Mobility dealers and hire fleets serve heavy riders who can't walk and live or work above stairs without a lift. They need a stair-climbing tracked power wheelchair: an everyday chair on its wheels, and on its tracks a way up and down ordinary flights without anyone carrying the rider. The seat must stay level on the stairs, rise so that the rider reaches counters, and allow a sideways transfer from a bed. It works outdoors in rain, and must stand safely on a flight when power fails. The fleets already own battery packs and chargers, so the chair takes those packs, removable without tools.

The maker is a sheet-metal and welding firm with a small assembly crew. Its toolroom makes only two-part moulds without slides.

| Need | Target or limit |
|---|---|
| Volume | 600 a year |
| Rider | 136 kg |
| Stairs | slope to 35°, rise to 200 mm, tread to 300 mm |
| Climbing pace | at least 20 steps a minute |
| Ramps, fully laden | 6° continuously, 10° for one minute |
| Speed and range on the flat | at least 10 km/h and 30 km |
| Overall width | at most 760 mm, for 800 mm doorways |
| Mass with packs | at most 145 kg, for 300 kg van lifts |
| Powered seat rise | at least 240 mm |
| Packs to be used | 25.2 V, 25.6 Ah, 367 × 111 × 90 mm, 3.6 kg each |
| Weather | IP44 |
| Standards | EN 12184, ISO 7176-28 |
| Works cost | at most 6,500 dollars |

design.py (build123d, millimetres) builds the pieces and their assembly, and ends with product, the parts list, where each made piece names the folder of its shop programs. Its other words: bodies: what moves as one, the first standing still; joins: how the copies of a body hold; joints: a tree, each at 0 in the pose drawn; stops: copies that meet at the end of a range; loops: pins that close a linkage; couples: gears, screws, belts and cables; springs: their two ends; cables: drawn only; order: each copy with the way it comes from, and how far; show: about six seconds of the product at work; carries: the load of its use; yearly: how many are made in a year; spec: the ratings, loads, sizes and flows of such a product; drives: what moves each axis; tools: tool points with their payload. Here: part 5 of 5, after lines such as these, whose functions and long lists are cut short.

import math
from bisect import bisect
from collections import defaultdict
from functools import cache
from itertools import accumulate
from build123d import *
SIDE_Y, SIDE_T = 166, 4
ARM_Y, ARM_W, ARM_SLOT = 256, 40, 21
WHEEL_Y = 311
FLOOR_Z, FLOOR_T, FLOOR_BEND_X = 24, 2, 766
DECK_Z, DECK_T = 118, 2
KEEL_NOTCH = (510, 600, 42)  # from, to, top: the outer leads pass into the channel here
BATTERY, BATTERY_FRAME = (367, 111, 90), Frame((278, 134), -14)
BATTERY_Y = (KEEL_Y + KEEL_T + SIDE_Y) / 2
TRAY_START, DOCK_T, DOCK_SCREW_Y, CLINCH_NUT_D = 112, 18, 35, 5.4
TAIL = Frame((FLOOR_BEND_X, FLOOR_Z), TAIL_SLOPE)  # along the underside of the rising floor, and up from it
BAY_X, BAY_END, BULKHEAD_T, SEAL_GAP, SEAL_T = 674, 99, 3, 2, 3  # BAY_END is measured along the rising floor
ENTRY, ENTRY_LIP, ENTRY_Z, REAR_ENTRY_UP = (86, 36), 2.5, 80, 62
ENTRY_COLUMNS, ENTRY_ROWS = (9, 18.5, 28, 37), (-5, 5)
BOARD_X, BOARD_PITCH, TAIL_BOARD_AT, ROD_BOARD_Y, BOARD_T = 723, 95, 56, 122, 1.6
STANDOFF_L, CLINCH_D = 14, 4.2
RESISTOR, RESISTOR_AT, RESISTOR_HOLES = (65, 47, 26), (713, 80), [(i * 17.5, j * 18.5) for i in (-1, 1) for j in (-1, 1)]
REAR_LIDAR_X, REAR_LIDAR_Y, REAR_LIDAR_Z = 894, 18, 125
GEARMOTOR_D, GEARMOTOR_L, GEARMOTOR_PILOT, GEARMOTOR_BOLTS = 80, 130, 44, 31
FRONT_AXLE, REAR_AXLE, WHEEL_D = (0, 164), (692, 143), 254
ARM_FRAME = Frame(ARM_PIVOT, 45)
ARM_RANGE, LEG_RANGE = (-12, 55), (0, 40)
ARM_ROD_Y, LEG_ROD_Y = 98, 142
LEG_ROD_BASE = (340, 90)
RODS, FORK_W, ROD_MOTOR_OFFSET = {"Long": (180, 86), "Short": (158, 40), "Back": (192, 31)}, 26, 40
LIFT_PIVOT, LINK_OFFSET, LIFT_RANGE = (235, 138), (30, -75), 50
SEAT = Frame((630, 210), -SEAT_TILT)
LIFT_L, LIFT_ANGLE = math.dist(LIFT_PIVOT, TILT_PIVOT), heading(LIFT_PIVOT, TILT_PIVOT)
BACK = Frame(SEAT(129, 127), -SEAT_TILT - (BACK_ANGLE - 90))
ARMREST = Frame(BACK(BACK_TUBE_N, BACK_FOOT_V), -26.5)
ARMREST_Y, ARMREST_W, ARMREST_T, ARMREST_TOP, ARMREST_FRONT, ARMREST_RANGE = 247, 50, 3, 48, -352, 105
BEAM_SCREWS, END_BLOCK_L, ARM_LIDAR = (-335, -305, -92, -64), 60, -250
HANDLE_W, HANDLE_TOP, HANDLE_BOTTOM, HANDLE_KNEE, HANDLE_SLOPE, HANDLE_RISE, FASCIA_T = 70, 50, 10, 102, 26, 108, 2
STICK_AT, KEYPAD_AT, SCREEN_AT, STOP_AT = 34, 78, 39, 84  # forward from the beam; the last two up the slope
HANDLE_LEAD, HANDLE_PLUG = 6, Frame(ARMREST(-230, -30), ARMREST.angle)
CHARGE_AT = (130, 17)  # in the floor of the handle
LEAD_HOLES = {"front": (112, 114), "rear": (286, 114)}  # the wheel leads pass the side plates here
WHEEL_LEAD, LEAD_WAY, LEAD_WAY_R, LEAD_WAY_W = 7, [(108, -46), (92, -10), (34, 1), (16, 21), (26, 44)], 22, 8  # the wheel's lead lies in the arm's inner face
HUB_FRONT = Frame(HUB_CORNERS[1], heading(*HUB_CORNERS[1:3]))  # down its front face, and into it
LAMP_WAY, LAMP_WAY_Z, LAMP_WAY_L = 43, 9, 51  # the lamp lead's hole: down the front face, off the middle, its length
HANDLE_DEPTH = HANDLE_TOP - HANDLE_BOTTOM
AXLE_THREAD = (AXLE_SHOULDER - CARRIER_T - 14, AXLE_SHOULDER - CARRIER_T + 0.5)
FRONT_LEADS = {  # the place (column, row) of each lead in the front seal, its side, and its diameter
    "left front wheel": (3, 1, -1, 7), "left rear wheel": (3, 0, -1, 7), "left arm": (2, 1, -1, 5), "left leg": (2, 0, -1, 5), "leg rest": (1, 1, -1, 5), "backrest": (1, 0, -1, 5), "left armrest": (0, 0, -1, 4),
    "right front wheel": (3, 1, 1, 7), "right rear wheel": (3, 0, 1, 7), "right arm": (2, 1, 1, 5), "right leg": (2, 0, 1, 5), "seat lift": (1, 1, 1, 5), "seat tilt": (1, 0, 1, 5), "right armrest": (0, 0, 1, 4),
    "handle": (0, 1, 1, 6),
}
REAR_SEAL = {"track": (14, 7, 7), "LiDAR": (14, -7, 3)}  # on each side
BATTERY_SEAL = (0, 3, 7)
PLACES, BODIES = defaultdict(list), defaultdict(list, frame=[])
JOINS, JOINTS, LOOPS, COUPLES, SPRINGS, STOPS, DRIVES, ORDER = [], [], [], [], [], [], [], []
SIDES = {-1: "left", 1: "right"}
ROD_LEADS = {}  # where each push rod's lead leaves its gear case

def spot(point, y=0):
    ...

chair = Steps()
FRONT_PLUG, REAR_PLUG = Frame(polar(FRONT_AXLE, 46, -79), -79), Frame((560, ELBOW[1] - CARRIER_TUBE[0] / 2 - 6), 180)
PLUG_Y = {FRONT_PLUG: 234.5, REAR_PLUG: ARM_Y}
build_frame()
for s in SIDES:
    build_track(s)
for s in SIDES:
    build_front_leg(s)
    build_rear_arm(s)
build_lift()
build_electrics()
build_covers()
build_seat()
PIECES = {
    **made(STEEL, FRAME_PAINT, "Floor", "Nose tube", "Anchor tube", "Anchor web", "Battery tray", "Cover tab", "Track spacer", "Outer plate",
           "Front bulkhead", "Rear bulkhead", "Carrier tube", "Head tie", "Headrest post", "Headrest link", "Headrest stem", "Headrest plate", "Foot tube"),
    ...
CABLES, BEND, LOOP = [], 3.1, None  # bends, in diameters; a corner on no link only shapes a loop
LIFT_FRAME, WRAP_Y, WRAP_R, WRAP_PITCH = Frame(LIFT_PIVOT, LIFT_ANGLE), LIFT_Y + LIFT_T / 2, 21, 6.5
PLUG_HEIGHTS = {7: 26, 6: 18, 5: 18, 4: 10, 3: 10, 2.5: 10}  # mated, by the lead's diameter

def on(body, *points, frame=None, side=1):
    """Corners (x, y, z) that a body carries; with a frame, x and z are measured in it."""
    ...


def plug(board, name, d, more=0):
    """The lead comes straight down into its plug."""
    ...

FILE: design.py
def cable(d, *runs):
    bodies, corners = zip(*[corner for run in runs for corner in run])
    legs = [b - a for a, b in zip(corners, corners[1:])]
    turns = [math.radians(a.get_angle(b)) for a, b in zip(legs, legs[1:])]
    wants = [0, *(max(BEND * d * math.tan(turn / 2), 2 * d) if turn > 0.02 and body else 0 for turn, body in zip(turns, bodies[1:])), 0]
    shares = [min(1, leg.length / (a + b + 0.01)) for leg, a, b in zip(legs, wants, wants[1:])]
    through = [(bodies[0], corners[0], legs[0])]
    for k in range(1, len(legs)):
        setback = wants[k] * min(shares[k - 1], shares[k])
        through += [(bodies[k], corners[k] + leg.normalized() * sign * setback, leg) for sign, leg in ((-1, legs[k - 1]), (1, legs[k])) if bodies[k]]
    through.append((bodies[-1], corners[-1], legs[-1]))
    through = [point for point, after in zip(through, through[1:]) if (after[1] - point[1]).length > 0.5] + through[-1:]
    CABLES.append({"d": d, "finish": "black rubber", "through": [[body, [round(v, 1) for v in at], [round(v, 3) for v in to.normalized()]] for body, at, to in through]})


def to_bay(name, x, y, leave):
    """From (x, y) along the floor; at leave it crosses into the channel, and then climbs to its hole in the front seal."""
    column, row, s, d = FRONT_LEADS[name]
    floor, hole_y, hole_z = FLOOR_Z + FLOOR_T + d / 2 + 0.5, ENTRY_COLUMNS[column], ENTRY_Z + ENTRY_ROWS[row]
    stacked = [(leave + 55, hole_y, floor + 7 * row)] if leave < KEEL_NOTCH[0] else []
    return on("frame", (x, y, floor), (leave, y, floor), *stacked, (602 - 18 * row, hole_y, floor + 7 * row), (652 - 4 * row, hole_y, hole_z), (BAY_X + 22 + 8 * (3 - column) - 6 * row, hole_y, hole_z), side=s)


def down_the_lift(name, k, y):
    """Behind the lift arm's tip, along its lower edge and over its boss, where k counts the leads that lie side by side. Both wraps open as the seat rises."""
    s, under = FRONT_LEADS[name][2], WRAP_R + WRAP_PITCH * k
    x, z = LIFT_PIVOT
    arm = on("lift arm", (LIFT_L - 4, WRAP_Y, -under - 1), (130, WRAP_Y, -under - 11), (62, y, -under - 13), frame=LIFT_FRAME, side=s)
    return arm + on(LOOP, (x + 30, y, z + 27), side=s) + on("frame", (x - 25, y, z + 25), side=s) + to_bay(name, x - 25, y, 430 + y)

def from_seat(name, k, y, *lead_in):
    s, r = FRONT_LEADS[name][2], WRAP_R + WRAP_PITCH * k
    return on("seat", *lead_in, frame=SEAT, side=s) + on(LOOP, (r + 1, WRAP_Y, -42 - r / 2), frame=SEAT, side=s) + down_the_lift(name, k, y)


def from_armrest(name, k, y, out):
    """The loop beside the hub is longest with the armrest down; out sets one lead off from the other."""
    s, r = FRONT_LEADS[name][2], WRAP_R + WRAP_PITCH * k
    return (on(f"{SIDES[s]} armrest", (-128, ARMREST_Y - 8, -16 - out), (-88 - out, 213, -18 - out), frame=ARMREST, side=s) + on(LOOP, (-66 - out, 204, 40 + out), frame=ARMREST, side=s)
            + on("back", (-64 - out, 204, 100 + out), (-60 - out, 204, 34), (-2 - out, 192, 2), frame=BACK, side=s) + on(LOOP, (4 - out, 140, 14), frame=BACK, side=s)
            + from_seat(name, k, y, (126 - out, 96, 124), (60 - out, 80, 60), (r + 8, WRAP_Y, 12), (r, WRAP_Y, -16)))


def in_handle(*points):
    """x runs forward from the beam, and z up from the fascia."""
    return on("right armrest", *[(ARMREST_FRONT - x, ARMREST_Y + y, HANDLE_TOP + z) for x, y, z in points], frame=ARMREST)


def rod_plug(name, k):
    s = FRONT_LEADS[name][2]
    return on("frame", (-2 + 7 * k, 52, 70 - 5 * k), frame=TAIL, side=s) + plug(f"Rod board-{(3 + s) // 2}", f"rod {(4 - k, k + 1)[s < 0]}", 5, 8)


def wire_wheels(s, board):
    side, axle_end, (inner, outer) = SIDES[s], WHEEL_Y + AXLE_THREAD[0], ["motor 2", "motor 1"][::s]
    (fx, fz), (rx, rz), groove_y = LEAD_HOLES["front"], LEAD_HOLES["rear"], ARM_Y - ARM_W / 2 + LEAD_WAY_W / 2
    cable(WHEEL_LEAD, on(f"{side} front carrier", (0, axle_end, FRONT_AXLE[1]), (0, PLUG_Y[FRONT_PLUG], FRONT_AXLE[1]), side=s),
          on(f"{side} front carrier", (26, PLUG_Y[FRONT_PLUG], 0), frame=FRONT_PLUG, side=s), on(LOOP, (100, PLUG_Y[FRONT_PLUG], 0), frame=FRONT_PLUG, side=s),
          on("frame", (146, 232, 50), (142, 231, fz - 1), (fx, 192, fz - 0.5), (fx, 142, fz - 0.5), side=s), on("frame", (106, 134, 30), side=s), to_bay(f"{side} front wheel", 106, 68, 530), plug(board, outer, 7))
    cable(WHEEL_LEAD, on(f"{side} rear carrier", (REAR_AXLE[0], axle_end, REAR_AXLE[1]), (REAR_AXLE[0], 237, REAR_AXLE[1]), (650, 238, 122), side=s),
          on(f"{side} rear carrier", (-45, ARM_Y, 0), (52, ARM_Y, 0), frame=REAR_PLUG, side=s), on(LOOP, (514, ARM_Y - 6, 70), (482, groove_y, 77), side=s),
          on(f"{side} arm", *[(x, groove_y, z) for x, z in LEAD_WAY[1:]], frame=ARM_FRAME, side=s), on(LOOP, (306, groove_y, 140), (360, 228, 150), side=s),
          on("frame", (404, 226, 116), (404, 181, rz), (rx + 10, 181, rz - 0.5), (rx - 8, 154, rz - 0.5), (rx - 8, 76, rz + 4), side=s), to_bay(f"{side} rear wheel", 330, 76, 540), plug(board, inner, 7, 4))
    (y, up, d), entry = REAR_SEAL["track"], REAR_ENTRY_UP + REAR_SEAL["track"][1]
    cable(d, on("frame", (142, SIDE_Y - GEARMOTOR_L, entry), (142, y, entry), (BAY_END - 18, y, entry), frame=TAIL, side=s), plug("Motor board-2", outer, 7))
    for name, motor in ((board, inner), (board, outer), ("Motor board-2", outer)):  # the Hall, brake and lever cores leave each motor's lead just above its plug
        cable(2.5, plug(name, motor, 7, -BEND * 7)[:1], plug(name, motor.replace("motor", "Hall"), 2.5, 8))


def wire_side(s):
    side, power, wheels, rods = SIDES[s], "Power board-1", f"Motor board-{2 + s}", f"Rod board-{(3 + s) // 2}"
    wire_wheels(s, wheels)
    cable(5, ROD_LEADS[f"{side} arm"], on("frame", (124, 55, 44), side=s), to_bay(f"{side} arm", 170, 55, KEEL_NOTCH[0]), rod_plug(f"{side} arm", 1))
    x, z = LEG_ROD_BASE[0] - 42, LEG_ROD_BASE[1] - ROD_MOTOR_OFFSET + 2
    cable(5, on(f"{side} leg rod case", (x, LEG_ROD_Y - 20, z), side=s), on("frame", (x, 61, z - 4), side=s), to_bay(f"{side} leg", 340, 61, 520), rod_plug(f"{side} leg", 0))
    seal_z = ENTRY_Z + BATTERY_SEAL[1]
    cable(7, on("frame", (BATTERY[0] + DOCK_T, BATTERY_Y, 47), frame=BATTERY_FRAME, side=s), on("frame", (BAY_X - 6, BATTERY_Y, seal_z), (BAY_X + 22, BATTERY_Y, seal_z), (730, 100, 110), side=s), plug(power, f"{side} battery", 7, 7))
    cable(6, plug(power, f"{side} rod board", 6)[::-1], plug(rods, "supply", 6))
    cable(7, plug(power, f"{side} wheel board", 7)[::-1], plug(wheels, "supply", 7))
    cable(2.5, plug(power, f"{side} rod board bus", 2.5)[::-1], plug(rods, "bus", 2.5))
    cable(2.5, plug(power, f"{side} wheel board bus", 2.5, 6)[::-1], on("frame", (745, 56, 72), side=s), plug(wheels, "bus", 2.5, 8))
    y, up, d = REAR_SEAL["LiDAR"]
    cable(d, on("frame", (REAR_LIDAR_X, REAR_LIDAR_Y, REAR_LIDAR_Z), (878, REAR_LIDAR_Y, REAR_LIDAR_Z), side=s), on("frame", (BAY_END + 18, y, REAR_ENTRY_UP + up), frame=TAIL, side=s),
          plug(power, f"{side} LiDAR", d, REAR_ENTRY_UP + up - STANDOFF_L - BOARD_T - PLUG_HEIGHTS[d] - BEND * d))
    cable(4, on("frame", (RESISTOR_AT[0] + RESISTOR[0] / 2, SIDE_Y - 13, RESISTOR_AT[1]), (772, SIDE_Y - 13, RESISTOR_AT[1]), side=s), on("frame", (40, 140, 84), (60, 20, 84), frame=TAIL, side=s), plug(power, "resistors", 4, 24))
    armrest, lidar_back = f"{side} armrest", ARM_LIDAR + (30 if s < 0 else 17)
    cable(4, on(armrest, (lidar_back, ARMREST_Y - 6, 34), (-170, ARMREST_Y - 6, 30), frame=ARMREST, side=s), from_armrest(armrest, 1 - s, 21, 0), plug(power, armrest, 4, 12))
    lamp_y = ARMREST_Y + LAMP_WAY_Z
    drilling = [(HUB_FRONT(LAMP_WAY, depth), lamp_y + out) for depth, out in ((-30, 0), (LAMP_WAY_L, 0), (LAMP_WAY_L, ARMREST_W / 2 + DECK_T - LAMP_WAY_Z))]
    cable(2.5, on(armrest, (lidar_back, lamp_y, 34), (-170, lamp_y, 30), (-115, lamp_y, 2), *[(x, y, z) for (x, z), y in drilling], frame=ARMREST, side=s))


for s in SIDES:
    wire_side(s)
cable(7, plug("Power board-1", "track board", 7)[::-1], plug("Motor board-2", "supply", 7))
cable(2.5, plug("Power board-1", "track board bus", 2.5, 6)[::-1], on("frame", (755, 4, 68), (715, -10, 64)), plug("Motor board-2", "bus", 2.5, 4))
cable(5, ROD_LEADS["seat lift"], on("frame", (26, 40, 72)), to_bay("seat lift", 70, 40, 450), rod_plug("seat lift", 2))
cable(5, ROD_LEADS["seat tilt"], on(LOOP, (312, 30, 72)), on("lift head", (385, 24.5, 92), (480, 24.5, 128), (560, 8, 140), (650, 8, 141), (650, WRAP_Y, 141)), on(LOOP, (606, WRAP_Y, 141)),
      down_the_lift("seat tilt", 2, 33), rod_plug("seat tilt", 3))
cable(5, ROD_LEADS["leg rest"], on(LOOP, (-330, -50, -70), frame=SEAT), from_seat("leg rest", 0, 33, (-270, WRAP_Y, -21), (WRAP_R, WRAP_Y, -21)), rod_plug("leg rest", 2))
cable(5, ROD_LEADS["backrest"], on(LOOP, (10, -44, -24), frame=BACK), from_seat("backrest", 1, 27, (112, 84, 146), (70, 50, 20), (WRAP_R + WRAP_PITCH, WRAP_Y, -6)), rod_plug("backrest", 3))
cable(2, in_handle((STICK_AT + 16, -6, -14), (85, -9, -14), (110, -9, -8), (120, -9, 4.3)))
cable(2, in_handle((KEYPAD_AT, 0, FASCIA_T), (KEYPAD_AT, 0, -8), (110, -2, -8), (120, -2, 4.3)))
cable(2, in_handle((157.7, 0, 22.7), (167, 0, 26), (176.7, 0, 28)))
cable(3, in_handle((*CHARGE_AT, 14 - HANDLE_DEPTH), (*CHARGE_AT, -12), (CHARGE_AT[0], 9, 9.2)))
cable(HANDLE_LEAD, in_handle((120, 9, 4.3), (96, 10, -12), (72, 12, -14), (52, 21, -14), (20, 21, -14), (20, 21, -82)), on("right armrest", (-50, ARMREST_Y, 0), (40, ARMREST_Y, 0), frame=HANDLE_PLUG),
      from_armrest("handle", 1, 27, 7), plug("Power board-1", "handle", HANDLE_LEAD))

TRACKS, ARMS, LEGS = ([f"{side} {axis}" for side in SIDES.values()] for axis in ("track", "arm", "leg"))
WHEELS = [f"{side} {end} wheel" for side in SIDES.values() for end in ("front", "rear")]
product = {
    "name": "Stair-climbing tracked power wheelchair",
    "yearly": 600,
    "pieces": PIECES,
    "bodies": dict(BODIES),
    "joins": JOINS,
    "joints": JOINTS,
    "stops": STOPS,
    "loops": LOOPS,
    "couples": COUPLES,
    "springs": SPRINGS,
    "drives": DRIVES,
    # Rails, all from the power board:
    # PACK, left and right: 25.2 V (21 to 29.4), each through a 40 A fuse to a relay of its own. A pack joins the drive rail only when it is within 0.5 V of it.
    # LOGIC: 3 A, from either pack through a diode and a latch that the keypad's power key closes; for controllers, lamps, handle and, through a 5 V 1 A converter, the LiDARs.
    # STOP: LOGIC through the stop switch. It feeds the coils of both pack relays and of the brake relay, and precharges the drive rail through 100 ohm.
    # DRIVE: 25 A on 35 degree stairs, 36 A on a 15 degree slope, 60 A at most; a 30 A fuse to each motor board, and 15 A to each rod board. Above 32 V a comparator switches
    # the two braking resistors across it (430 W), whether the relays are open or not. BRAKES: 4 A, from DRIVE through the brake relay, so the stop switch drops all six brakes.
    # CHARGE: 29.4 V 5 A from the socket under the handle, through a fuse and a diode to each pack. The controller reads both packs, DRIVE, STOP and CHARGE.
    # Motor board-1 and -3: left and right hub motors, 40 A peak in the phases; Motor board-2: both track motors, 22 A peak. Their bridges lie on the heat plate.
    # Each motor's lead carries phases, Hall sensors, brake and the release lever's switch.
    # Rod board-1: backrest, leg rest, left arm, left leg; Rod board-2: seat tilt, seat lift, right arm, right leg; 7.3 A peak each, but half that for the leg rest, the potentiometer in the same lead.
    # A thin lead beside each board's supply carries LOGIC, the CAN bus and BRAKES. The handle's lead carries LOGIC, CAN, the power key, the stop loop and CHARGE to the display module,
    # into which joystick, keypad, stop switch and charging socket plug; an armrest's lead serves its LiDAR and its lamp.
    # On the power board, each data line that leaves the bay has a surge clamp at its plug
    "cables": CABLES,
    "order": ORDER,
    "tools": [{"on": "Seat pan-1", "at": spot(SEAT(-150, 85)), "payload_kg": 136}],
    "carries": [{"on": ["Seat pan-1"], "newtons": 1335}],
    "show": [
        {"move": dict.fromkeys(TRACKS, 240) | {"joystick.tilt": 12}, "seconds": 1.2, "steady": True},
        {"move": dict.fromkeys(TRACKS, 440) | {"seat lift": LIFT_RANGE}, "seconds": 1.3},
        {"move": dict.fromkeys(ARMS, ARM_RANGE[0]) | {"seat tilt": -28, "backrest": 12, "leg rest": 35, "joystick.tilt": 0}, "seconds": 1.4},
        {"move": dict.fromkeys(ARMS, 2.5) | dict.fromkeys(LEGS, 11.6) | {"backrest": -6, "leg rest": 10}, "seconds": 1.2},
        {"move": dict.fromkeys(WHEELS, -360) | {"joystick.tilt": 12}, "seconds": 1.2, "steady": True},
    ],
    "spec": {"size": [None, 685, None], "grams": 123200, "volts": 25.2, "ip": 44},
}
